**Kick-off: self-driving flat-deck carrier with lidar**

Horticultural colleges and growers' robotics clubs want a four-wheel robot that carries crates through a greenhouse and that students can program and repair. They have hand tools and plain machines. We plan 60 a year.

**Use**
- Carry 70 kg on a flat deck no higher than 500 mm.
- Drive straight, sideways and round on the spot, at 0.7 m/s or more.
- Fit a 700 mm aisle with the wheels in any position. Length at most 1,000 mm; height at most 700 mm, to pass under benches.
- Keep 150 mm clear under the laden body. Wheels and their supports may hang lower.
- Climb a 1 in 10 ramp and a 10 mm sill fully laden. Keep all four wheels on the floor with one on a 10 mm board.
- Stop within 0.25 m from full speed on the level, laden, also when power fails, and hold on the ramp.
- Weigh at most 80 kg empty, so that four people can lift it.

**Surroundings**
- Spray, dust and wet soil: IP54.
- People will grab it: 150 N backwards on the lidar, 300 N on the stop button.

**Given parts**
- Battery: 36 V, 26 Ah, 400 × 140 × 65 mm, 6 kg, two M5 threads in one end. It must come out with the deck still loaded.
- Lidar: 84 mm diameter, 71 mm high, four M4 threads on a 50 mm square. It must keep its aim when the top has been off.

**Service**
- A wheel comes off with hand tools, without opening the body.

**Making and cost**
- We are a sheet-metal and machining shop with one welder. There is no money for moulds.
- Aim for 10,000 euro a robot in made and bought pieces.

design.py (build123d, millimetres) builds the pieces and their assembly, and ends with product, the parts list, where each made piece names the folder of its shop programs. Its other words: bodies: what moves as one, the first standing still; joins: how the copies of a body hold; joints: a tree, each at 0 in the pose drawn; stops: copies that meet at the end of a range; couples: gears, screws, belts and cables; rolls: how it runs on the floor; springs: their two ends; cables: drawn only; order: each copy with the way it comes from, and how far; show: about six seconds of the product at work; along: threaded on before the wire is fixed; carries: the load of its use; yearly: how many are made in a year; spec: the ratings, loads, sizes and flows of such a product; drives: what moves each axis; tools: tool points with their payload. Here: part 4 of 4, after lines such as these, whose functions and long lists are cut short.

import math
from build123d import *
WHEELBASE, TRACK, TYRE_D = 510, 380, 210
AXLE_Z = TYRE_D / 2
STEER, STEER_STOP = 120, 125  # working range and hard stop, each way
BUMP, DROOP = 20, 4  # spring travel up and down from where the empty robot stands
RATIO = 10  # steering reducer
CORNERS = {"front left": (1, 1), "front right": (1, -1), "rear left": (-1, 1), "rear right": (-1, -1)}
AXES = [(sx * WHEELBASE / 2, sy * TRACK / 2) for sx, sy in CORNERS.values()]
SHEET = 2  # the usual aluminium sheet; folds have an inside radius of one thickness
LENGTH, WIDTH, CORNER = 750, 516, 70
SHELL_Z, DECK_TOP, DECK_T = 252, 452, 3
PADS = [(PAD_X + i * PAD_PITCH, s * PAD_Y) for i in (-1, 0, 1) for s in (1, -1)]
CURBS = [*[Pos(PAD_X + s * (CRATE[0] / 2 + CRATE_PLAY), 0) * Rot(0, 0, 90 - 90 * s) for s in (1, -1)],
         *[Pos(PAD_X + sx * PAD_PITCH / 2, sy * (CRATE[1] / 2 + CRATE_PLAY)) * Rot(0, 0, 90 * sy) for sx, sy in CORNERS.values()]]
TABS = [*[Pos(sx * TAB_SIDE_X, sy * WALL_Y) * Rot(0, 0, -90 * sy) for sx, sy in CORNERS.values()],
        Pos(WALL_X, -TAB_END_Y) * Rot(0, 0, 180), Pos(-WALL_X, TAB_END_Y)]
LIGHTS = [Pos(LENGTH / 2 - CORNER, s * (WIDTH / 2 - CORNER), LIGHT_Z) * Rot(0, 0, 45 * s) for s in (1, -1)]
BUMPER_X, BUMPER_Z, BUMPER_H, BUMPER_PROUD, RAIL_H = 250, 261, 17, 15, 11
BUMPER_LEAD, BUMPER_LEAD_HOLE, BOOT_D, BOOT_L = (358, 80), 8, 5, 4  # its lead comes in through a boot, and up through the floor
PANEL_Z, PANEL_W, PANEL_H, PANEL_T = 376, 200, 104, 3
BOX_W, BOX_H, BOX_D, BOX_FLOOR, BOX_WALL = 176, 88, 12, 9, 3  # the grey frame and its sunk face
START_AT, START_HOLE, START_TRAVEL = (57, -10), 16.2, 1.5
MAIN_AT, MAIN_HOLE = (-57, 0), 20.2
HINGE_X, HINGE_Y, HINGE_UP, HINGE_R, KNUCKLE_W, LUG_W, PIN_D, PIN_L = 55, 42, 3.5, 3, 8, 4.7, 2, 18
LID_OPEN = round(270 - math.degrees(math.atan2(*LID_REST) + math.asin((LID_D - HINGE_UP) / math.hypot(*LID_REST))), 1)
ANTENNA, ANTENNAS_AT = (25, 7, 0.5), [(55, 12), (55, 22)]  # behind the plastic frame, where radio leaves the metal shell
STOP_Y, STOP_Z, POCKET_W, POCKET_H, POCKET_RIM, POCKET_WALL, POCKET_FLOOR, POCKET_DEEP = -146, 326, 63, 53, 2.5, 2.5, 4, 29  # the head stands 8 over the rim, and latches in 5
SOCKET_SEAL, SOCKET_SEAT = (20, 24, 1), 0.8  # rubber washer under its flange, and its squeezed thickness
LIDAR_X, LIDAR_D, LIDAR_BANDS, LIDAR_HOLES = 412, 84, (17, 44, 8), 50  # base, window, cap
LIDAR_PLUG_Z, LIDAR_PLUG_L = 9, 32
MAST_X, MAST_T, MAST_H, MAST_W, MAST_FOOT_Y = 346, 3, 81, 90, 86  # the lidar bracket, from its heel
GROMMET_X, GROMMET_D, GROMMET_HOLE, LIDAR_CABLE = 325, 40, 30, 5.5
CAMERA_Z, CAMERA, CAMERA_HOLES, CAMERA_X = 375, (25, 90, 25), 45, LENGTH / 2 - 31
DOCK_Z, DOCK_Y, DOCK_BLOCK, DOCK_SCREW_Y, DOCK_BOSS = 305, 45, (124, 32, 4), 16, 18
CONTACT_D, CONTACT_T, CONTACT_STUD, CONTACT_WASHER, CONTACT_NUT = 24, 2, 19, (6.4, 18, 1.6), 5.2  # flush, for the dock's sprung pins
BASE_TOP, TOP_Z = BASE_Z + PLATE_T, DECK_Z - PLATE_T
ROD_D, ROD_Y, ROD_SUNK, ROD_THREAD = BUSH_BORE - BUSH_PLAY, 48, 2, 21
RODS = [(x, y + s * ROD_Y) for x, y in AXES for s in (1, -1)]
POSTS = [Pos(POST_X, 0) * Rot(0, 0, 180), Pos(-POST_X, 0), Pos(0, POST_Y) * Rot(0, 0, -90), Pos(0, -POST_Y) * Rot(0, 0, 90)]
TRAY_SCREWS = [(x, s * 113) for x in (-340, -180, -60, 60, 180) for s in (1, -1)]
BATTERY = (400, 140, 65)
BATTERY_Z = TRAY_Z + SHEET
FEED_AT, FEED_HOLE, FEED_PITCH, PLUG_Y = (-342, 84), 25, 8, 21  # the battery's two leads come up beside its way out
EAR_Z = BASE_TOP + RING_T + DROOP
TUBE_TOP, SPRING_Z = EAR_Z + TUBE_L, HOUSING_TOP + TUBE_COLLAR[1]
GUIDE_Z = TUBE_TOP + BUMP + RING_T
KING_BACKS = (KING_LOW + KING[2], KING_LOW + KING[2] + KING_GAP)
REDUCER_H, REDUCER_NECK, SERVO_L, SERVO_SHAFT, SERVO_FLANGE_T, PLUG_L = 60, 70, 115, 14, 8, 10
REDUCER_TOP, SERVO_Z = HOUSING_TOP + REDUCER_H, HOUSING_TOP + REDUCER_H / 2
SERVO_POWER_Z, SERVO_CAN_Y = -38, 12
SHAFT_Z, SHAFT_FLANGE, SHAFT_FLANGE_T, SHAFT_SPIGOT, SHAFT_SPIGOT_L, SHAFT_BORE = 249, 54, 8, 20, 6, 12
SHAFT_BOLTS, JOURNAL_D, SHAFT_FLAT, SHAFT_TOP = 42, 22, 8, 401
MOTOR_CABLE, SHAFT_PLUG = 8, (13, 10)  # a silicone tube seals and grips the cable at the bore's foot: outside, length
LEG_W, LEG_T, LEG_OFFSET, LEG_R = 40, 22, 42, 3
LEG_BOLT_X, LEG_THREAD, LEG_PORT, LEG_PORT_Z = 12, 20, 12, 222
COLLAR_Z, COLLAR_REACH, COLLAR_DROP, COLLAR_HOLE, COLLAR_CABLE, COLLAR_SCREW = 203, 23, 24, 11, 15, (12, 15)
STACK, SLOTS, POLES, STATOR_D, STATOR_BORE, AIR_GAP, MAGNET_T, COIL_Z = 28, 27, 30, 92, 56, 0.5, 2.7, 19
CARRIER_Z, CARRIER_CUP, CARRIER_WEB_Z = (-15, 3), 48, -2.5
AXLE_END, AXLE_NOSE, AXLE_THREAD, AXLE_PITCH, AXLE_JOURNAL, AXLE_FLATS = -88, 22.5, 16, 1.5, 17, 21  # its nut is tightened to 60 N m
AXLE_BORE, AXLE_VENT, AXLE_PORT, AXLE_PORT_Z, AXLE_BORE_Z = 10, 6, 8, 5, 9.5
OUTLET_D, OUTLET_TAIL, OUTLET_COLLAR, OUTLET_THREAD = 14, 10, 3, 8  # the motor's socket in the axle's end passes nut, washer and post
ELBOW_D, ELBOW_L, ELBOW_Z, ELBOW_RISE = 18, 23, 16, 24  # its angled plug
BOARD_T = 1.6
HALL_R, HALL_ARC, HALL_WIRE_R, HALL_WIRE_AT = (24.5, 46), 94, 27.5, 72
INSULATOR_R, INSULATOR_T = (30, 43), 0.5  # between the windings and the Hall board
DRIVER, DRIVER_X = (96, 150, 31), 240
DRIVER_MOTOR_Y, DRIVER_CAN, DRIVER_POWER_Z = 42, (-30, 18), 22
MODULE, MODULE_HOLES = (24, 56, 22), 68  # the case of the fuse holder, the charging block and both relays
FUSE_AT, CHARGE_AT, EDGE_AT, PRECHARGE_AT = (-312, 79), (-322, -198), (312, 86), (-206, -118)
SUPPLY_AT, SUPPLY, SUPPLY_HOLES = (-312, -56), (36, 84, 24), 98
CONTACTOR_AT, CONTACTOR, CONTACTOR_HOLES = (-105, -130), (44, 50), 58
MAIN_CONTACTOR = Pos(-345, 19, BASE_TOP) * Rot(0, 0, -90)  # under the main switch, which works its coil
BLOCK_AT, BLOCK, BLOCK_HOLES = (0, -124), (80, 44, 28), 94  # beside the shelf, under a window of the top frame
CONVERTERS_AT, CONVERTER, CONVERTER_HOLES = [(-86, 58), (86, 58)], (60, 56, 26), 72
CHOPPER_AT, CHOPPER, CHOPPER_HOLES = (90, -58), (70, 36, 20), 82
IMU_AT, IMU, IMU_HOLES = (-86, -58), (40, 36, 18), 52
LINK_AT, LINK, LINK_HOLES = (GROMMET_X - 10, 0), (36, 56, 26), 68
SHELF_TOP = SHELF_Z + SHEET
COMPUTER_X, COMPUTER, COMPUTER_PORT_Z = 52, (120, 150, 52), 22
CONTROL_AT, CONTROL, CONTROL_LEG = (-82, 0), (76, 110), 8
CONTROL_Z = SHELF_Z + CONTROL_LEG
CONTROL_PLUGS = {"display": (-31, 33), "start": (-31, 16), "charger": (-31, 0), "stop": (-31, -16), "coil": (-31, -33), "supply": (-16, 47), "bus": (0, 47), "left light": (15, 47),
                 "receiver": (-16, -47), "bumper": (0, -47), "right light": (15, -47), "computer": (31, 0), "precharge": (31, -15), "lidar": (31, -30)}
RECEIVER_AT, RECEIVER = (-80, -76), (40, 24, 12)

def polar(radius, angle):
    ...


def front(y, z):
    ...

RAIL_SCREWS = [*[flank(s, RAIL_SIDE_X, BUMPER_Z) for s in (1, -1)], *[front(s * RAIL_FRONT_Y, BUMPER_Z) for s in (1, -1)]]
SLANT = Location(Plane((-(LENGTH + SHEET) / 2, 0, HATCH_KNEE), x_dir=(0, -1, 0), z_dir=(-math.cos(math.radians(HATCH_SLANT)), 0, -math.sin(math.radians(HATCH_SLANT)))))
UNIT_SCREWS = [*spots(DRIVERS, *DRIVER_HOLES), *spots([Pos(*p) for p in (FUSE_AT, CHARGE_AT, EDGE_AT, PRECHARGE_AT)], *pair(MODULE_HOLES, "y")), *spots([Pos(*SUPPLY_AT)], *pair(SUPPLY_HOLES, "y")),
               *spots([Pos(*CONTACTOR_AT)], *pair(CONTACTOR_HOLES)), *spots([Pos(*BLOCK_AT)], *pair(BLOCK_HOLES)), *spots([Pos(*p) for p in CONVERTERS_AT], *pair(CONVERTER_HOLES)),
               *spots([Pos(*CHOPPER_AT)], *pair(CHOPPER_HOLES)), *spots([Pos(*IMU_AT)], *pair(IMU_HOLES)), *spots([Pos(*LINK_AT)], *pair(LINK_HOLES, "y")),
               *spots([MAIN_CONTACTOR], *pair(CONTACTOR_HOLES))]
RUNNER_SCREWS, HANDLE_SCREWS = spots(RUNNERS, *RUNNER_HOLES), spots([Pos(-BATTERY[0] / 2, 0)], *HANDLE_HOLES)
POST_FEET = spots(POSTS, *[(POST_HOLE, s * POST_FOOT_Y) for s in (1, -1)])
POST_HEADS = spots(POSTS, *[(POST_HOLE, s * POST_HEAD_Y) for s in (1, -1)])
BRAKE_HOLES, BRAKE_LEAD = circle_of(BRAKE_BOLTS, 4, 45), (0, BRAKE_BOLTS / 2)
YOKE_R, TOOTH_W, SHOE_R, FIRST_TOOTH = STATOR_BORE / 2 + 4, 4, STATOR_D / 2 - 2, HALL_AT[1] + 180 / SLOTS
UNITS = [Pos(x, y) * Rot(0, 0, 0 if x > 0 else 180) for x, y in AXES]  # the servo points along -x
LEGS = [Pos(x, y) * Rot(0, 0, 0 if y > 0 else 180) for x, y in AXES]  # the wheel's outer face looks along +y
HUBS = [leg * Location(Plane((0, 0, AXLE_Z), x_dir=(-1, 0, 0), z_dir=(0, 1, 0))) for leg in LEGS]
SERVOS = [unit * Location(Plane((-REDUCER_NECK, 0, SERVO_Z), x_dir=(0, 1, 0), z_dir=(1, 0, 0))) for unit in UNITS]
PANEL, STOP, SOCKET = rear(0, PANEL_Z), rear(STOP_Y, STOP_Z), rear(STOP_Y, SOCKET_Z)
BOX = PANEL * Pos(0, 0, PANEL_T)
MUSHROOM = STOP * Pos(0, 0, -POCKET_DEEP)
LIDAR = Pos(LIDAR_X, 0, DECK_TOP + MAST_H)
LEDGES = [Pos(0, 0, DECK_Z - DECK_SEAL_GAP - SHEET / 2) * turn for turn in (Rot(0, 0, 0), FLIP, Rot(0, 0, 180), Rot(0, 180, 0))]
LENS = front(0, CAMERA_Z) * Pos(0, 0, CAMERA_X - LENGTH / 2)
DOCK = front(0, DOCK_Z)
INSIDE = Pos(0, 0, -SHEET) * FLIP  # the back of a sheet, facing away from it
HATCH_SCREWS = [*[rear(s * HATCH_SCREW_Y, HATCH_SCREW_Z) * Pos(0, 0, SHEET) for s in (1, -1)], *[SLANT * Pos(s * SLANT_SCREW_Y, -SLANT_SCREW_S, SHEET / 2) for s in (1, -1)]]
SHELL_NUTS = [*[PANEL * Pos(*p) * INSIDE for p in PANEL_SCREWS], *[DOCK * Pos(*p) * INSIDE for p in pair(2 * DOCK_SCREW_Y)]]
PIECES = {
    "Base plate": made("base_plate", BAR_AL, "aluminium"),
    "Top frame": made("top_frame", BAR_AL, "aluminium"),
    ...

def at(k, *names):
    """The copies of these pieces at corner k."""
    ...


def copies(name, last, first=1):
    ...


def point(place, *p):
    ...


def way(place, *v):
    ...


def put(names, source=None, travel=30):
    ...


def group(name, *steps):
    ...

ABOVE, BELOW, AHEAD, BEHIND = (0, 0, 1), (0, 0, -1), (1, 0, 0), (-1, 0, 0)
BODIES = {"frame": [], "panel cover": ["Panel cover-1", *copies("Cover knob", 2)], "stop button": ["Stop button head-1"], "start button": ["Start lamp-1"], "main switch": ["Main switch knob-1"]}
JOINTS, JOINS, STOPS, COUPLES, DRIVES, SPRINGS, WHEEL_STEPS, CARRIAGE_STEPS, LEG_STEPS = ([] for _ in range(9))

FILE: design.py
for k, corner in enumerate(CORNERS):
    x, y = AXES[k]
    out, inward, along_servo = way(HUBS[k], 0, 0, 1), way(HUBS[k], 0, 0, -1), way(UNITS[k], -1, 0, 0)
    cups, cones, clips, tubes = at(k, "Steering bearing outer ring"), at(k, "Steering bearing inner ring"), at(k, "Bore circlip"), at(k, "Guide tube")
    BODIES[f"{corner} carriage"] = at(k, "Steering housing", "Guide tube", "Lower bush", "Upper bush", "Steering bearing outer ring", "Bore circlip", "Steering seal", "Reducer case",
                                      "Reducer screw", "Servo case", "Servo stator", "Servo screw", "Stop screw")
    BODIES[f"{corner} rotor"] = at(k, "Servo rotor", "Reducer input")
    BODIES[f"{corner} leg"] = at(k, "Steering shaft", "Shaft cable seal", "Cable liner", "Steering bearing inner ring", "Lock nut", "Key", "Reducer output", "Limit disc", "Shaft circlip", "Leg plate",
                                 "Shaft screw", "Leg post", "Leg screw", "Cable collar", "Collar grommet", "Collar screw", "Axle", "Axle washer", "Washer screw", "Axle nut", "Axle circlip", "Motor socket",
                                 "Motor plug", "Lead sleeve", "Stator carrier", "Stator stack", "Stator windings", "Hall sensor", "Hall insulator", "Hall board", "Brake body", "Brake screw",
                                 "Encoder board", "Encoder screw", "Wave washer", "Outer bearing inner ring", "Inner bearing inner ring")
    BODIES[f"{corner} hub"] = at(k, "Rim", "Tyre", "Rotor yoke", "Rotor magnets", "Outer cover", "Inner cover", "Outer cover screw", "Inner cover screw", "Outer O-ring", "Inner O-ring", "Hub seal",
                                 "Hub circlip", "Brake disc", "Encoder magnet", "Outer bearing outer ring", "Inner bearing outer ring")
    JOINTS += [
        {"name": f"{corner} suspension", "type": "slide", "on": "frame", "moves": f"{corner} carriage", "at": [x, y + ROD_Y, (EAR_Z + TUBE_TOP) / 2], "axis": [0, 0, 1], "range": [-DROOP, BUMP]},
        {"name": f"{corner} steering", "type": "hinge", "on": f"{corner} carriage", "moves": f"{corner} leg", "at": [x, y, sum(KING_BACKS) / 2], "axis": [0, 0, 1], "range": [-STEER, STEER]},
        {"name": f"{corner} servo", "type": "hinge", "on": f"{corner} carriage", "moves": f"{corner} rotor", "at": point(SERVOS[k], 0, 0, -42), "axis": along_servo},
        {"name": f"{corner} wheel", "type": "hinge", "on": f"{corner} leg", "moves": f"{corner} hub", "at": [x, y, AXLE_Z], "axis": [0, 1, 0]}]
    STOPS += [{"joint": f"{corner} suspension", "at": travel, "between": [tubes[0], f"Stop ring-{2 * k + 1 + first}"]} for travel, first in ((-DROOP, 0), (BUMP, len(RODS)))]
    COUPLES.append({"follows": f"{corner} servo", "drive": f"{corner} steering", "ratio": RATIO, "between": at(k, "Reducer input", "Reducer output"), "unit": True})
    DRIVES += [{"joint": f"{corner} steering", "by": at(k, "Servo stator", "Servo rotor"), "rated": 12, "peak": 36, "speed": 180},
               {"joint": f"{corner} wheel", "by": at(k, "Stator stack", "Rotor magnets"), "rated": 6.5, "peak": 20, "speed": 440, "brake": True}]
    SPRINGS += [{"copy": copy, "from": [f"{corner} carriage", [*rod_at, SPRING_Z]], "to": ["frame", [*rod_at, GUIDE_Z]]} for copy, rod_at in zip(at(k, "Spring"), RODS[2 * k:])]
    JOINS += [[*at(k, a, b), how] for a, b, how in (
        ("Stator carrier", "Axle", "press"), ("Lead sleeve", "Axle", "press"), ("Stator stack", "Stator carrier", "glue"), ("Hall insulator", "Stator windings", "glue"), ("Hall board", "Hall insulator", "glue"),
        ("Outer bearing outer ring", "Outer cover", "press"), ("Inner bearing outer ring", "Inner cover", "press"), ("Hub seal", "Inner cover", "press"), ("Encoder magnet", "Outer cover", "glue"),
        ("Shaft cable seal", "Steering shaft", "press"), ("Cable liner", "Steering shaft", "press"), ("Motor socket", "Axle", "glue"), ("Collar grommet", "Cable collar", "press"),
        ("Rotor yoke", "Rim", "glue"), ("Tyre", "Rim", "press"), ("Steering seal", "Steering housing", "press"))]
    JOINS += [[copy, *at(k, "Steering housing"), "press"] for copy in tubes + cups]
    JOINS += [[*both, "press"] for both in zip(at(k, "Lower bush", "Upper bush"), 2 * tubes)]
    JOINS += [[copy, *at(k, "Stator stack"), "glue"] for copy in at(k, "Hall sensor")]
    WHEEL_STEPS += [
        group(f"{corner} core", put(at(k, "Stator carrier")), put(at(k, "Stator stack", "Stator windings"), out, 45), put(at(k, "Hall sensor", "Hall insulator"), out), put(at(k, "Hall board"), out)),
        group(f"{corner} stator", put(at(k, "Axle")), put(f"@{corner} core", out, 50), {"put": at(k, "Lead sleeve"), "path": [[0, 0, 8], [40 * v for v in out]]},
              put(at(k, "Brake body", "Brake disc"), inward, 80), put(at(k, "Brake screw"), out, 45), put(at(k, "Motor socket"), inward),
              put(at(k, "Wave washer"), out), put(at(k, "Encoder board"), out), put(at(k, "Encoder screw"), out)),
        # Each bearing is pressed into its cover by its outer ring, and then slides on to the axle.
        group(f"{corner} outer cover", put(at(k, "Outer cover")), put(at(k, "Encoder magnet"), inward), put(at(k, "Outer bearing inner ring", "Outer bearing outer ring"), inward), put(at(k, "Outer O-ring"), inward)),
        group(f"{corner} inner cover", put(at(k, "Inner cover")), put(at(k, "Inner bearing inner ring", "Inner bearing outer ring"), out), put(at(k, "Hub circlip"), out), put(at(k, "Inner O-ring"), out)),
        group(f"{corner} hub motor", put(at(k, "Rim")), put(at(k, "Rotor yoke", "Rotor magnets"), inward, 50), put(at(k, "Tyre"), out, 65), put(f"@{corner} outer cover", out),
              put(at(k, "Outer cover screw"), out), put(f"@{corner} stator", inward, 65), put(f"@{corner} inner cover", inward, 90), put(at(k, "Inner cover screw"), inward),
              put(at(k, "Axle circlip"), inward, 75), put(at(k, "Hub seal"), inward, 70))]
    CARRIAGE_STEPS += [
        group(f"{corner} gearmotor", put(at(k, "Reducer case", "Reducer output", "Reducer input")), put(at(k, "Servo case", "Servo stator", "Servo rotor"), along_servo, 40), put(at(k, "Servo screw"), along_servo, 130)),
        # The taper bearings are open: cones and seal lip are packed with 8 g of lithium EP2 grease.
        group(f"{corner} steering unit", put(at(k, "Steering housing")), put(clips[0], BELOW, 40), put(clips[1], ABOVE, 40), put([cups[0], cones[0]], BELOW), put([cups[1], cones[1]], ABOVE, 40),
              put(at(k, "Steering seal"), BELOW), put(at(k, "Steering shaft"), BELOW, 150), put(at(k, "Shaft cable seal"), BELOW), put(at(k, "Lock nut"), ABOVE, 90),
              put(tubes, ABOVE, 55), put(at(k, "Lower bush"), BELOW, 50), put(at(k, "Upper bush"), ABOVE), put(at(k, "Key"), way(UNITS[k], 1, 0, 0), 40), put(f"@{corner} gearmotor", ABOVE, 90),
              put(at(k, "Reducer screw"), ABOVE, 95), put(at(k, "Limit disc"), ABOVE), put(at(k, "Shaft circlip"), ABOVE), put(at(k, "Cable liner"), ABOVE), put(at(k, "Stop screw"), ABOVE)),
        put(f"@{corner} steering unit", ABOVE, 210)]
    LEG_STEPS += [
        group(f"{corner} collar", put(at(k, "Cable collar")), put(at(k, "Collar grommet"), ABOVE)),
        group(f"{corner} fork", put(at(k, "Leg post")), put(at(k, "Leg plate"), ABOVE), put(at(k, "Leg screw"), ABOVE), put(f"@{corner} collar", inward), put(at(k, "Collar screw"), inward),
              put(at(k, "Axle washer"), inward), put(at(k, "Washer screw"), inward)),
        put(f"@{corner} fork", BELOW, 60), put(at(k, "Shaft screw"), BELOW), put(f"@{corner} hub motor", out, 160), put(at(k, "Axle nut"), inward, 40), put(at(k, "Motor plug"), inward, 15)]

JOINTS += [
    # Two magnets hold the cover shut, and open it leans past upright on the shell
    {"name": "panel cover", "type": "hinge", "on": "frame", "moves": "panel cover", "at": point(BOX, HINGE_X, HINGE_Y, BOX_D + HINGE_UP), "axis": [0, 1, 0], "range": [0, LID_OPEN], "holds_by": "hand"},
    {"name": "start button", "type": "slide", "on": "frame", "moves": "start button", "at": point(BOX, *START_AT, BOX_FLOOR), "axis": [1, 0, 0], "range": [0, START_TRAVEL]},
    {"name": "main switch", "type": "hinge", "on": "frame", "moves": "main switch", "at": point(BOX, *MAIN_AT, BOX_FLOOR), "axis": [1, 0, 0], "range": [0, 90],
     "holds_by": ["Main switch knob-1", "Main switch-1"]},
    # The head latches in, and a twist lets it go; only its stroke is a joint
    {"name": "stop button", "type": "slide", "on": "frame", "moves": "stop button", "at": point(MUSHROOM, 0, 0, 11), "axis": [1, 0, 0], "range": [0, 5], "holds_by": ["Stop button head-1", "Stop button body-1"]}]
STOPS += [{"joint": "panel cover", "at": angle, "between": ["Panel cover-1", rest]} for angle, rest in ((0, "Panel frame-1"), (LID_OPEN, "Shell-1"))]
JOINS += [
    *[[copy, "Shell-1", "weld"] for copy in copies("Shell tab", len(TABS))],  # TIG fillets on both edges
    *[[copy, "Shell-1", "weld"] for copy in copies("Shell ledge", len(LEDGES))],  # on a gauge that stands on the tabs; stitched from below, and the seam sealed
    *[[copy, "Shell-1", "press"] for copy in copies("Shell nut", len(SHELL_NUTS)) + copies("Rail nut", len(RAIL_SCREWS))],
    *[[f"Post nut-{i + 1}", f"Frame post-{i // 2 + 1}", "press"] for i in range(len(POST_HEADS))],
    *[[f"Runner nut-{i + 1}", f"Battery runner-{i // 2 + 1}", "press"] for i in range(len(RUNNER_SCREWS))],
    *[[copy, "Battery handle-1", "press"] for copy in copies("Handle nut", 2)],
    *[[copy, "Top frame-1", "press"] for copy in copies("Bracket dowel", 2)],
    *[[f"Hatch nut-{i + 1}", ("Shell-1", "Battery tray-1")[i // 2], "press"] for i in range(len(HATCH_SCREWS))],
    *[[copy, "Shelf-1", "press"] for copy in copies("Computer nut", 4) + copies("Board standoff", 4)],
    *[[copy, "Deck-1", "glue"] for copy in [*copies("Pad", len(PADS)), "Deck gasket-1"]],
    *[[f"Pad plug-{i + 1}", f"Pad-{i + 1}", "press"] for i in range(len(PADS))],
    *[[copy, "Deck-1", "weld"] for copy in copies("Load stop", len(CURBS))],  # short TIG fillets round the foot, before painting
    *[[copy, "Base plate-1", "glue"] for copy in [*copies("Wiper", len(AXES)), *copies("Battery keeper", 2), "Socket well-1"]],
    # Grommets, tubes, rings and tyres are rubber, and hold by their stretch or squeeze.
    ["Feed grommet-1", "Base plate-1", "press"], ["Bumper grommet-1", "Base plate-1", "press"], ["Deck grommet-1", "Deck-1", "press"],
    ["Floor gasket-1", "Base plate-1", "press"],  # pushed into the gap from below, and held by its squeeze
    *[[copy, "Shell-1", "glue"] for copy in ("Panel plate-1", "Contact block-1")],  # bedded in sealant
    *[[copy, "Contact block-1", "glue"] for copy in copies("Charge contact", 2)],  # likewise
    *[[f"Stop ring-{i + 1}", f"Guide rod-{i % len(RODS) + 1}", "press"] for i in range(2 * len(RODS))],
    *[[f"{a}-{i}", b.format(i), "glue"] for i in (1, 2)
      for a, b in (("Light lens", "Shell-1"), ("LED strip", "Light lens-{}"), ("Catch magnet", "Panel frame-1"), ("Cover knob", "Panel cover-1"))],
    *[[copy, "Panel frame-1", "glue"] for copy in [*copies("Hinge pin", 2), *copies("Antenna", 2), "Panel gasket-1"]],
    ["Camera pane-1", "Shell-1", "glue"], ["Stop pocket-1", "Shell-1", "glue"], ["Display-1", "Panel frame-1", "glue"], ["Safety edge-1", "Bumper rail-1", "glue"], ["Receiver-1", "Shelf-1", "glue"]]

SLANT_OUT = way(SLANT, 0, 0, 1)
ORDER = [
    *WHEEL_STEPS,
    put("Base plate-1"), put(["Feed grommet-1", "Bumper grommet-1", *copies("Wiper", len(AXES))], ABOVE), put(["Socket well-1", *copies("Battery keeper", 2)], BELOW),
    put([*copies("Wheel driver", 2), "Fuse holder-1", "Main contactor-1", "Supply block-1", "Contactor-1", "Drive block-1", "Converter 12 V-1", "Converter 19 V-1", "Brake resistor-1", "Inertial unit-1",
         "Charge block-1", "Precharge relay-1", "Edge relay-1", "Lidar box-1", "Camera bracket-1"], ABOVE),
    put(copies("Unit screw", len(UNIT_SCREWS)) + copies("Stand screw", 2), ABOVE, 120), put("Depth camera-1", AHEAD), put(copies("Camera screw", 2), BEHIND), put(copies("Shelf standoff", 4), ABOVE, 70),
    group("shelf", put("Shelf-1"), put(copies("Computer nut", 4) + copies("Board standoff", 4), BELOW), put(["Computer-1", "Control board-1", "Receiver-1"], ABOVE),
          put(copies("Computer screw", 4) + copies("Board screw", 4), ABOVE, 65)),
    put("@shelf", ABOVE, 70), put(copies("Shelf screw", 4), ABOVE, 70),
    *[step for i in range(len(POSTS)) for step in (group(f"post {i + 1}", put(f"Frame post-{i + 1}"), put(copies("Post nut", 2 * i + 2, 2 * i + 1), BELOW, 20)), put(f"@post {i + 1}", ABOVE, 170))],
    put(copies("Post foot screw", len(POST_FEET)), ABOVE, 180),
    put(copies("Guide rod", len(RODS)), ABOVE, 170), put(copies("Rod foot screw", len(RODS)), BELOW), put(copies("Stop ring", len(RODS)), ABOVE, 170),
    *CARRIAGE_STEPS,
    put(copies("Stop ring", 2 * len(RODS), len(RODS) + 1), ABOVE), put(copies("Spring", len(RODS)), ABOVE, 120), put(copies("Spring guide", len(RODS)), ABOVE),
    group("top frame", put("Top frame-1"), put(copies("Bracket dowel", 2), ABOVE)),
    put("@top frame", ABOVE), put(copies("Rod head screw", len(RODS)) + copies("Post head screw", len(POST_HEADS)), ABOVE),
    *[group(f"runner {i}", put(f"Battery runner-{i}"), put(copies("Runner nut", 2 * i, 2 * i - 1), ABOVE)) for i in (1, 2)],
    group("battery box", put("Battery tray-1"), put(copies("Hatch nut", 4, 3), way(SLANT, 0, 0, -1), 100), put("@runner 1", ABOVE, 75), put("@runner 2", ABOVE, 75), put(copies("Runner screw", 4), BELOW)),
    put("@battery box", BELOW, 80), put(copies("Tray screw", len(TRAY_SCREWS)), BELOW, 80),
    *LEG_STEPS,
    group("shell", put("Shell-1"), *[put(f"Shell tab-{i + 1}", ABOVE, 180) for i in range(len(TABS))], *[put(copy, ABOVE) for copy in copies("Shell ledge", len(LEDGES))],
          *[put(f"{name}-{i + 1}", way(place, 0, 0, 1)) for name, places in (("Shell nut", SHELL_NUTS), ("Rail nut", [p * INSIDE for p in RAIL_SCREWS])) for i, place in enumerate(places)],
          *[put(f"{name}-{i + 1}", way(place, -1, 0, 0), 60) for name in ("Light lens", "LED strip") for i, place in enumerate(LIGHTS)], put("Camera pane-1", BEHIND),
          put(copies("Hatch nut", 2), AHEAD), put("Panel plate-1", BEHIND), put("Socket seal-1", AHEAD), put("Charge socket-1", AHEAD), put("Socket nut-1", BEHIND), put("Socket cap-1", BEHIND)),
    put("@shell", ABOVE, 210), put(copies("Tab screw", len(TABS)), ABOVE, 180), {"put": ["Floor gasket-1"], "in_place": "threaded"},  # the strip is tucked in by hand all round
    group("handle", put("Battery handle-1"), put(copies("Handle nut", 2), ABOVE)),
    group("pack", put("Battery-1"), put("@handle", BEHIND), put(copies("Pack screw", 2), BEHIND)),
    put("@pack", BEHIND, 620), put(copies("Handle screw", 2), BELOW),
    put("Hatch-1", BEHIND), put(copies("Hatch screw", 2), BEHIND), put(copies("Hatch screw", 4, 3), SLANT_OUT),
    group("stop", put("Stop pocket-1"), put(["Stop button body-1", "Stop button head-1"], BEHIND, 60), put("Stop button nut-1", AHEAD), put("Stop button contacts-1", AHEAD)),
    put("@stop", BEHIND, 90),
    group("panel", put("Panel frame-1"), put(["Display-1", "Screen-1"], AHEAD), put(["Start button-1", "Start lamp-1"], BEHIND, 45), put("Start button nut-1", AHEAD, 40), put(["Main switch-1", "Main switch knob-1"], BEHIND, 50),
          put("Main switch nut-1", AHEAD, 45), put(copies("Catch magnet", 2), BEHIND), put(copies("Antenna", 2), AHEAD), put("Panel gasket-1", AHEAD, 45)),
    put("@panel", BEHIND, 45), put(copies("Panel screw", 4), BEHIND),
    group("cover", put("Panel cover-1"), put(copies("Cover knob", 2), BEHIND)), put("@cover", BEHIND), put("Hinge pin-1", (0, -1, 0), 40), put("Hinge pin-2", (0, 1, 0), 40),
    group("dock", put("Contact block-1"), put(copies("Charge contact", 2), AHEAD)), put("@dock", AHEAD), put(copies("Block screw", 2), AHEAD),
    *[{"put": [copy], "path": [[-14, 0, 0], [0, 30 * (-1) ** i, 0], [0, 0, 100], [-110, 0, 0], [0, 0, 80]]} for i, copy in enumerate(copies("Contact washer", 2) + copies("Contact nut", 4))],
    put("Bumper rail-1", AHEAD, 130), *[put(f"Rail screw-{i + 1}", way(place, 0, 0, 1)) for i, place in enumerate(RAIL_SCREWS)], put("Safety edge-1", AHEAD, 140),
    group("deck", put("Deck-1"), put(copies("Load stop", len(CURBS)), ABOVE), {"put": ["Deck gasket-1"], "in_place": "wound"}, put("Deck grommet-1", ABOVE), put(copies("Pad", len(PADS)), ABOVE)),
    put("@deck", ABOVE), put(copies("Deck screw", len(PADS)), ABOVE), put(copies("Pad plug", len(PADS)), ABOVE),
    group("lidar", put("Lidar bracket-1"), put(["Lidar base-1", "Lidar window-1", "Lidar cap-1", "Lidar plug-1"], ABOVE), put(copies("Lidar screw", 4), BELOW, 90)),
    put("@lidar", ABOVE), put(copies("Bracket screw", 4), ABOVE)]


def cable(d, colour, *runs, bend=3.4):
    """Each run is a body and the corners of the way on it, rounded to so many diameters. From one run to the next the cable hangs free."""
    through = []
    for body, *turns in runs:
        line = [Vector(*p) for p in turns]
        ways = [(b - a).normalized() for a, b in zip(line, line[1:])]
        marks = [(line[0], ways[0])]
        for p, a, b in zip(line[1:], ways, ways[1:]):
            half, radius = math.radians(a.get_angle(b)) / 2, bend * d
            crown = p + (b - a).normalized() * (radius / math.cos(half) - radius)
            marks += [(p - a * radius * math.tan(half), a), *[(crown, (a + b).normalized())] * (half > 0.4), (p + b * radius * math.tan(half), b)]
        for p, heading in [*marks, (line[-1], ways[-1])]:
            if not through or (p - Vector(through[-1][1])).length > 0.5:
                through.append([body, [round(v, 2) for v in p], [round(v, 4) for v in heading]])
    return {"d": d, "finish": f"{colour} rubber", "through": through}


def rise(place, z):
    """Straight up from a terminal."""
    return place, (*place[:2], z)


def drop(place, z):
    return rise(place, z)[::-1]


def terminal(unit, x, y, z):
    return unit[0] + x, unit[1] + y, BASE_TOP + z


def header(name, along=0):
    return CONTROL_AT[0] + CONTROL_PLUGS[name][0] + along, CONTROL_AT[1] + CONTROL_PLUGS[name][1], CONTROL_Z + BOARD_T


def port(side, y):
    return COMPUTER_X + side * (COMPUTER[0] / 2 + 8), y, SHELF_TOP + COMPUTER_PORT_Z


def supply_way(x, y):
    return terminal(SUPPLY_AT, x, y, SUPPLY[2] + 2)


def main_stud(x, y):
    return point(MAIN_CONTACTOR, x, y, CONTACTOR_TOP)


def module_way(unit, y, x=0):
    return terminal(unit, x, y, MODULE[2] + 2)


def block_way(x, y, z):
    return terminal(BLOCK_AT, x, y, z)


def battery_lead(side, z):
    """From the pack's plug up through the floor."""
    y = side * FEED_PITCH / 2
    return (PLUG_X, PLUG_Y + y, PLUG_Z), (PLUG_X - 30, PLUG_Y + y, PLUG_Z), *rise((FEED_AT[0], FEED_AT[1] + y, PLUG_Z), z)


def servo_plug(k, x, z):
    """Out of a plug on the servo's end, x toward the robot's side."""
    sx, sy = list(CORNERS.values())[k]
    return [tuple(point(SERVOS[k], sx * sy * x, z, -SERVO_L - PLUG_L - out)) for out in (0, 4)]


# Harness. Rails:
#   36 V 40 A    battery > fuse > main contactor > supply block; 6 mm2 cores.
#   36 V 0.1 A   the fuse holder's 2 A tap > main switch > coil of the main contactor > supply block's minus; 0.5 mm2 cores.
#   42 V 10 A    dock contacts and charging socket > charging block > the pack's side of the main contactor: switched off, the robot charges and is dead.
#   36 V drives  supply block > contactor > drive block > two wheel drivers (2.5 mm2, 25 A fuses), four servos (1.5 mm2, 15 A fuses) and the braking resistor.
#   36 V 5 A     supply block > each converter (0.75 mm2, 5 A fuses).
#   24 V 0.5 A   from each channel of a wheel driver to its wheel's brake.
#   12 V 6 A     converter > control board > lidar box, lights, relays, contactor coil. The board makes 5 V 0.5 A for display and receiver, and 3.3 V for itself.
#   19 V 5 A     converter > computer, which feeds camera and inertial unit by USB.
# Each hub motor: three phases of 1.5 mm2, brake, Hall board and encoder board end in the axle's socket, where the wheel unplugs. From there one cable goes through leg and
#   steering shaft to the screw terminals of its driver. It is gripped only at the shaft's foot and at the driver, and lies loose in a loop between: 0.67 m for 120 degrees of twist.
# Each servo has its drive and an absolute encoder built in, so it knows its angle when the power comes back. One CAN bus runs from the control board through servos and wheel drivers.
#   The two right servos lie beside the drive block: their power leads hang free in a bow, 96 mm from plug to plug, which keeps 4 diameters of radius over the whole spring travel.
# The safety chain is 12 V > stop button > edge relay > contactor coil, and the drivers' enable inputs by a fourth core of the bus. The start button, while it is held, bridges the edge relay.
#   Lidar and camera slow it to 0.1 m/s within 0.5 m of anything ahead; from there it stops in 7 mm, and the safety edge gives 11.
# The precharge relay fills the drives through its resistor before the contactor closes, whose auxiliary contact shows a weld.
# The charging socket takes the current on pins 1 and 2. The charger's plug bridges 3 and 4, which holds the contactor off while the lead is in.
#   The dock holds nothing off, so the robot leaves it by itself: the charging block's contact tells the computer that a charger is live.
# Each lead on the control board has a plug of its own series or number of ways; only the two lights, which are wired alike, share one.
# Start button, display and receiver go to the control board, and that to the computer. Receiver and computer have an antenna each.
# Cable ties and ring terminals are left out; a dock lead's terminal lies between the two nuts of its contact
AISLE, UNDER_FRAME, LOOP_Z = 112, TOP_Z - 3, 415
PLUS, MINUS = -8, 8  # the supply block's two bars; a converter's two-core lead is drawn to its fused plus way
PLUG_X, PLUG_Z = -BATTERY[0] / 2 - 15, BATTERY_Z + BATTERY[2] / 2
ANTENNA_FEEDS = [point(BOX, x - 10, y, BOX_FLOOR - BOX_WALL - ANTENNA[2]) for x, y in ANTENNAS_AT]
CAN_Z, BUS_Z, BLOCK_Z = SERVO_Z - 10, 385, BASE_TOP + 15
SWITCH_X, CONTACTOR_TOP = -LENGTH / 2 - PANEL_T - BOX_FLOOR + 36, CONTACTOR[1] + 6
CABLES = [
    cable(5, "red", ("frame", *battery_lead(1, 325), *drop(module_way(FUSE_AT, -20), 325))),
    cable(5, "black", ("frame", *battery_lead(-1, 336), *drop(supply_way(MINUS, 30), 336))),
    cable(5, "red", ("frame", *rise(module_way(FUSE_AT, 20, -4), 356), *drop(main_stud(-11, 0), 356))),
    cable(5, "red", ("frame", *rise(main_stud(11, 0), 356), *drop(supply_way(PLUS, 30), 356))),
    cable(2, "red", ("frame", *rise(module_way(FUSE_AT, 0), PANEL_Z), (FUSE_AT[0], 62, PANEL_Z), (SWITCH_X, 62, PANEL_Z))),
    cable(2, "red", ("frame", (SWITCH_X, 52, PANEL_Z), (main_stud(-2, 13)[0], 52, PANEL_Z), *drop(main_stud(-2, 13), PANEL_Z))),
    cable(2, "black", ("frame", *rise(main_stud(2, 13), 368), *drop(supply_way(MINUS, 5), 368))),
    cable(5, "red", ("frame", *rise(supply_way(PLUS, -30), 360), *drop(terminal(CONTACTOR_AT, -11, 0, CONTACTOR_TOP), 360))),
    cable(5, "red", ("frame", *rise(terminal(CONTACTOR_AT, 11, 0, CONTACTOR_TOP), 356), *drop(block_way(-BLOCK[0] / 2 - 19.5, 0, DRIVER_POWER_Z), 356), block_way(-BLOCK[0] / 2 - 2, 0, DRIVER_POWER_Z))),
    *[cable(2, "red", ("frame", *rise(module_way(PRECHARGE_AT, y), 333), terminal(CONTACTOR_AT, x, lane, CONTACTOR[1] + 3), terminal(CONTACTOR_AT, x, -4.5, CONTACTOR[1] + 3)))
      for y, x, lane in ((0, -11, -16), (-20, 11, -24))],
    cable(5, "black", ("frame", *rise(supply_way(MINUS, 10), 330), (-60, -5, 330), *drop(block_way(-28, 0, BLOCK[2] + 2), 330))),
    cable(5, "black", ("frame", block_way(BLOCK[0] / 2 + 2, 0, DRIVER_POWER_Z), block_way(CHOPPER_AT[0] - 15, 0, DRIVER_POWER_Z), terminal(CHOPPER_AT, -15, -40, 9), terminal(CHOPPER_AT, -15, -22, 9))),
    *[cable(7, "black", ("frame", block_way(s * 28, BLOCK[1] / 2 + 2, DRIVER_POWER_Z), (s * 28, 0, BASE_TOP + DRIVER_POWER_Z), (s * (DRIVER_X - DRIVER[0] / 2 - 8), 0, BASE_TOP + DRIVER_POWER_Z))) for s in (1, -1)],
    cable(5, "black", ("frame", *rise(supply_way(PLUS, 10), 350), (-270, 104, 350), terminal(CONVERTERS_AT[0], -110, 54, 11), terminal(CONVERTERS_AT[0], -15, 54, 11), terminal(CONVERTERS_AT[0], -15, 32, 11))),
    cable(5, "black", ("frame", *rise(supply_way(PLUS, -10), 360), (-260, 104, 360), (-190, 122, 330), (30, 122, 330), terminal(CONVERTERS_AT[1], -15, 64, 11), terminal(CONVERTERS_AT[1], -15, 32, 11))),
    cable(4, "black", ("frame", terminal(CONVERTERS_AT[0], 15, 32, 11), *rise(terminal(CONVERTERS_AT[0], 15, 52, 11), 375), *drop(header("supply"), 375))),
    cable(4, "black", ("frame", terminal(CONVERTERS_AT[1], 15, 32, 11), terminal(CONVERTERS_AT[1], 15, 52, 11), (145, 110, port(1, 45)[2]), (145, *port(1, 45)[1:]), port(1, 45))),
    cable(5, "black", ("frame", point(SOCKET, 0, 0, -15.5 - SOCKET_SEAT), point(SOCKET, 0, 0, -25), (CHARGE_AT[0], STOP_Y, BLOCK_Z), terminal(CHARGE_AT, 0, MODULE[1] / 2 + 2, 15))),
    *[cable(4, colour, ("frame", point(DOCK, s * DOCK_Y, 0, DOCK_BLOCK[2] - CONTACT_T - CONTACT_STUD), *rise((339 - 3 * s, s * DOCK_Y, DOCK_Z), UNDER_FRAME), (339 - 3 * s, 103 - 3 * s, UNDER_FRAME),
                        (CHARGE_AT[0] + 4 * s, 103 - 3 * s, UNDER_FRAME), *drop(module_way(CHARGE_AT, 5.5 * s - 16.5, 4 * s), UNDER_FRAME))) for s, colour in ((1, "red"), (-1, "black"))],
    cable(4, "red", ("frame", *rise(module_way(CHARGE_AT, 22, 4), 420), *drop(module_way(FUSE_AT, 20, 4), 420))),
    cable(4, "black", ("frame", *rise(module_way(CHARGE_AT, 11, -4), 375), *drop(supply_way(MINUS, -10), 375))),

    cable(3, "grey", ("frame", *rise(header("display"), 402), *drop((-350, 20, PANEL_Z), 402), point(BOX, -20, 0, BOX_FLOOR - BOX_WALL - 14))),
    cable(3, "grey", ("frame", *rise(header("start"), 392), *drop(point(BOX, *START_AT, -42), 392), point(BOX, *START_AT, BOX_FLOOR - 30))),
    cable(4, "yellow", ("frame", *rise(header("stop"), 378), (-195, -58, 378), *drop(point(MUSHROOM, 0, 19, -39), 378))),
    cable(3, "grey", ("frame", *rise(header("coil"), 370), *drop(terminal(CONTACTOR_AT, 0, 13, CONTACTOR_TOP), 370))),
    cable(3, "grey", ("frame", *rise(header("receiver"), 370), *drop((header("receiver")[0] + 4, RECEIVER_AT[1], SHELF_TOP + RECEIVER[2]), 370))),
    cable(3, "grey", ("frame", *rise(header("charger"), 410), (-290, 0, 410), *drop(point(SOCKET, -28, 4, -38), 410), point(SOCKET, -4, 4, -38), point(SOCKET, -4, 4, -15.5 - SOCKET_SEAT))),
    cable(3, "grey", ("frame", *rise(module_way(CHARGE_AT, 0, 4), 416), (-300, -80, 416), *drop((-29, *port(-1, 45)[1:]), 416), port(-1, 45))),
    cable(3, "grey", ("frame", *rise(header("precharge"), 380), (-38, -30, 380), (-45, -104, 380), *drop(module_way(PRECHARGE_AT, 20), 380))),
    cable(3, "grey", ("frame", *rise(header("bumper"), 412), (290, 14, 412), *drop(module_way(EDGE_AT, -20), 412))),
    cable(3, "grey", ("frame", *rise(module_way(EDGE_AT, 20), 330), *drop((*BUMPER_LEAD, BUMPER_Z), 330), point(front(BUMPER_LEAD[1], BUMPER_Z), 0, 0, -BOOT_L))),
    cable(1.4, "black", ("frame", ANTENNA_FEEDS[0], (-290, *ANTENNA_FEEDS[0][1:]), (-240, -58, ANTENNA_FEEDS[0][2]), (-150, -58, ANTENNA_FEEDS[0][2]),
                         *drop((RECEIVER_AT[0] + 12, RECEIVER_AT[1], SHELF_TOP + RECEIVER[2]), ANTENNA_FEEDS[0][2]))),
    cable(1.4, "black", ("frame", ANTENNA_FEEDS[1], (-300, *ANTENNA_FEEDS[1][1:]), (-240, -28, ANTENNA_FEEDS[1][2]), (-140, -28, ANTENNA_FEEDS[1][2]),
                         *drop((-29, *port(-1, 18)[1:]), ANTENNA_FEEDS[1][2]), port(-1, 18))),
    *[cable(1.6, colour, ("frame", *rise(header(name, -core), 398 + core), (130, s * (AISLE + 6), 398 + core), (310, s * (AISLE + 6), 398 + core), point(place, 20, 0, core),
                          point(place, CORNER - SHEET - 4, 0, core)))
      for name, s, place in zip(("left light", "right light"), (1, -1), LIGHTS) for core, colour in ((-1.25, "red"), (1.25, "black"))],
    cable(3, "grey", ("frame", *rise(header("computer"), 386), *drop((-29, *port(-1, 0)[1:]), 386), port(-1, 0))),
    cable(4, "grey", ("frame", *rise(header("lidar"), 404), *drop(terminal(LINK_AT, -6, -18, LINK[2] + 6), 404))),
    cable(5, "blue", ("frame", *rise(terminal(LINK_AT, -6, 18, LINK[2] + 6), port(1, 0)[2]), (260, *port(1, 0)[1:]), port(1, 0))),
    cable(4, "black", ("frame", point(LENS, -CAMERA[1] / 2, 0, 12), point(LENS, -CAMERA[1] / 2 - 22, 0, 12), (190, -56, CAMERA_Z), (150, *port(1, -45)[1:]), port(1, -45))),
    cable(3, "black", ("frame", terminal(IMU_AT, 0, -22, 10), terminal(IMU_AT, 0, -43, 10), (-34, -101, port(-1, -45)[2]), (-34, *port(-1, -45)[1:]), port(-1, -45))),
    cable(LIDAR_CABLE, "black", ("frame", point(LIDAR, -LIDAR_D / 2 - LIDAR_PLUG_L, 0, LIDAR_PLUG_Z), point(LIDAR, -99, 0, LIDAR_PLUG_Z - 1), point(LIDAR, -98, 0, -35), (GROMMET_X, 0, DECK_TOP + 10),
                         terminal(LINK_AT, 10, 0, LINK[2] + 6))),

    cable(4, "violet", ("frame", *rise(header("bus"), BUS_Z), (-40, 90, BUS_Z), (-34, 125, CAN_Z + 12)), ("rear left carriage", *servo_plug(2, -SERVO_CAN_Y, -10)[::-1])),
    *[cable(4, "violet", (f"rear {side} carriage", *servo_plug(k + 2, SERVO_CAN_Y, -10)), ("frame", (-2, s * 225, CAN_Z + 8), (2, s * 225, CAN_Z + 8)),
            (f"front {side} carriage", *servo_plug(k, SERVO_CAN_Y, -10)[::-1])) for k, (side, s) in enumerate((("left", 1), ("right", -1)))]]
for k, (corner, (sx, sy)) in enumerate(CORNERS.items()):
    carriage, leg, hub = f"{corner} carriage", LEGS[k], HUBS[k]
    driver_top, over, bend = BASE_TOP + DRIVER[2] + 8, SHAFT_TOP + 22, LEG_PORT_Z + 0.5
    elbow, beside, tail = AXLE_END - OUTLET_COLLAR - ELBOW_Z, -LEG_OFFSET - LEG_T - COLLAR_CABLE - 0.5, AXLE_END + OUTLET_TAIL
    up_leg = [(0, elbow, AXLE_Z + ELBOW_RISE), (0, elbow, 143), (0, beside, 185), (0, beside, bend), (0, 0, bend), (0, 0, SHAFT_Z)]
    phase_z, signal_z, ring_z = AXLE_PORT_Z + 0.8, AXLE_PORT_Z - 1.7, COIL_Z - 1.5
    in_hub = [*[(2, "yellow", (x, -1.5, tail), (x, -1.5, phase_z), (x, 18, phase_z), (*polar(25, a - 4), 9.5), (*polar(26, a), 15), (*polar(YOKE_R - 1.5, a), ring_z)) for x, a in ((2.1, 92), (0, 104), (-2.1, 116))],
              (1.5, "blue", (0.85, 1, tail), (0.85, 1, signal_z), (0.85, 16, signal_z), (*polar(25, HALL_WIRE_AT), 6), (*polar(HALL_WIRE_R - 1.5, HALL_WIRE_AT), COIL_Z + INSULATOR_T)),
              (1.5, "red", (-0.85, 1, tail), (-0.85, 1, signal_z), (-0.85, BRAKE_LEAD[1], signal_z), (-0.85, BRAKE_LEAD[1], CARRIER_Z[0])),
              (1.5, "white", (0, -3.6, tail), (0, -3.6, 2), (0, -1.5, AXLE_BORE_Z), (0, -1.5, AXLE_NOSE))]
    to_servo = [(sx * 9, 80, BLOCK_Z), (sx * 9, 125, BLOCK_Z + 20)] if sy > 0 else [(sx * 9, -184, BLOCK_Z), (sx * 18, -TRACK / 2, BLOCK_Z + 13)]
    CABLES += [
        cable(MOTOR_CABLE, "black", (f"{corner} leg", *[point(leg, *p) for p in up_leg]),
              (carriage, *[point(UNITS[k], *p) for p in ((0, 0, SHAFT_TOP - 5), (0, 0, over), (-40, 0, over), (-110, 0, LOOP_Z - 6), (-140, 0, LOOP_Z - 6))]),
              ("frame", (sx * 78, sy * 152, LOOP_Z), (sx * 78, sy * AISLE, LOOP_Z), (sx * (DRIVER_X - 10), sy * AISLE, LOOP_Z), *drop((sx * (DRIVER_X - 10), sy * DRIVER_MOTOR_Y, driver_top), LOOP_Z)), bend=3.1),
        *[cable(d, colour, (f"{corner} leg", *[point(hub, *p) for p in turns])) for d, colour, *turns in in_hub],
        cable(6, "orange", ("frame", block_way(sx * 9, sy * (BLOCK[1] / 2 + 2), 15), *to_servo), (carriage, *servo_plug(k, 0, SERVO_POWER_Z)[::-1]), bend=4)]
    if corner != "rear left":
        CABLES.append(cable(4, "violet", (carriage, *servo_plug(k, -SERVO_CAN_Y, -10)), ("frame", (sx * 36, sy * 158, CAN_Z + 12), (sx * 36, sy * 144, CAN_Z + 14), (sx * 205, sy * (AISLE - 4), BUS_Z),
                                                                                         (sx * 205, sy * 70, BUS_Z), *drop((sx * (DRIVER_X + DRIVER_CAN[0]), sy * DRIVER_CAN[1], driver_top), BUS_Z))))


def steering(angle_of):
    return {f"{corner} steering": angle_of(*signs) for corner, signs in CORNERS.items()}


SPIN = round(math.degrees(math.atan2(WHEELBASE, TRACK)))  # all four axles then point at the middle

product = {
    "name": "Four-wheel-steered lidar carrier",
    "yearly": 60,
    "pieces": PIECES,
    "bodies": BODIES,
    "joins": JOINS,
    "joints": JOINTS,
    "stops": STOPS,
    "couples": COUPLES,
    "springs": SPRINGS,
    "drives": DRIVES,
    "tools": [{"on": "Deck-1", "at": [0, 0, DECK_TOP], "payload_kg": 70}],
    "rolls": {"along": [1, 0, 0], "wheels": [[f"{corner} wheel", f"Tyre-{k + 1}"] for k, corner in enumerate(CORNERS)]},
    "cables": CABLES,
    "order": ORDER,
    "carries": [{"on": copies("Pad", len(PADS)), "newtons": 690}],
    "show": [{"move": {"roll": 600}, "seconds": 1.5},
             {"move": steering(lambda sx, sy: -sx * sy * SPIN), "seconds": 1},
             {"move": steering(lambda sx, sy: 90), "seconds": 1},
             {"move": steering(lambda sx, sy: 0), "seconds": 1},
             {"move": {"roll": 0}, "seconds": 1.5}],
    "spec": {"size": [None, None, DECK_TOP + MAST_H + sum(LIDAR_BANDS) + 2], "grams": 65000, "volts": 36, "ip": 54,  # the mass is an estimate
             "loads": [{"on": "Lidar cap-1", "newtons": 150, "way": [-1, 0, 0]}, {"on": "Stop button head-1", "newtons": 300, "way": [1, 0, 0]}]},
}
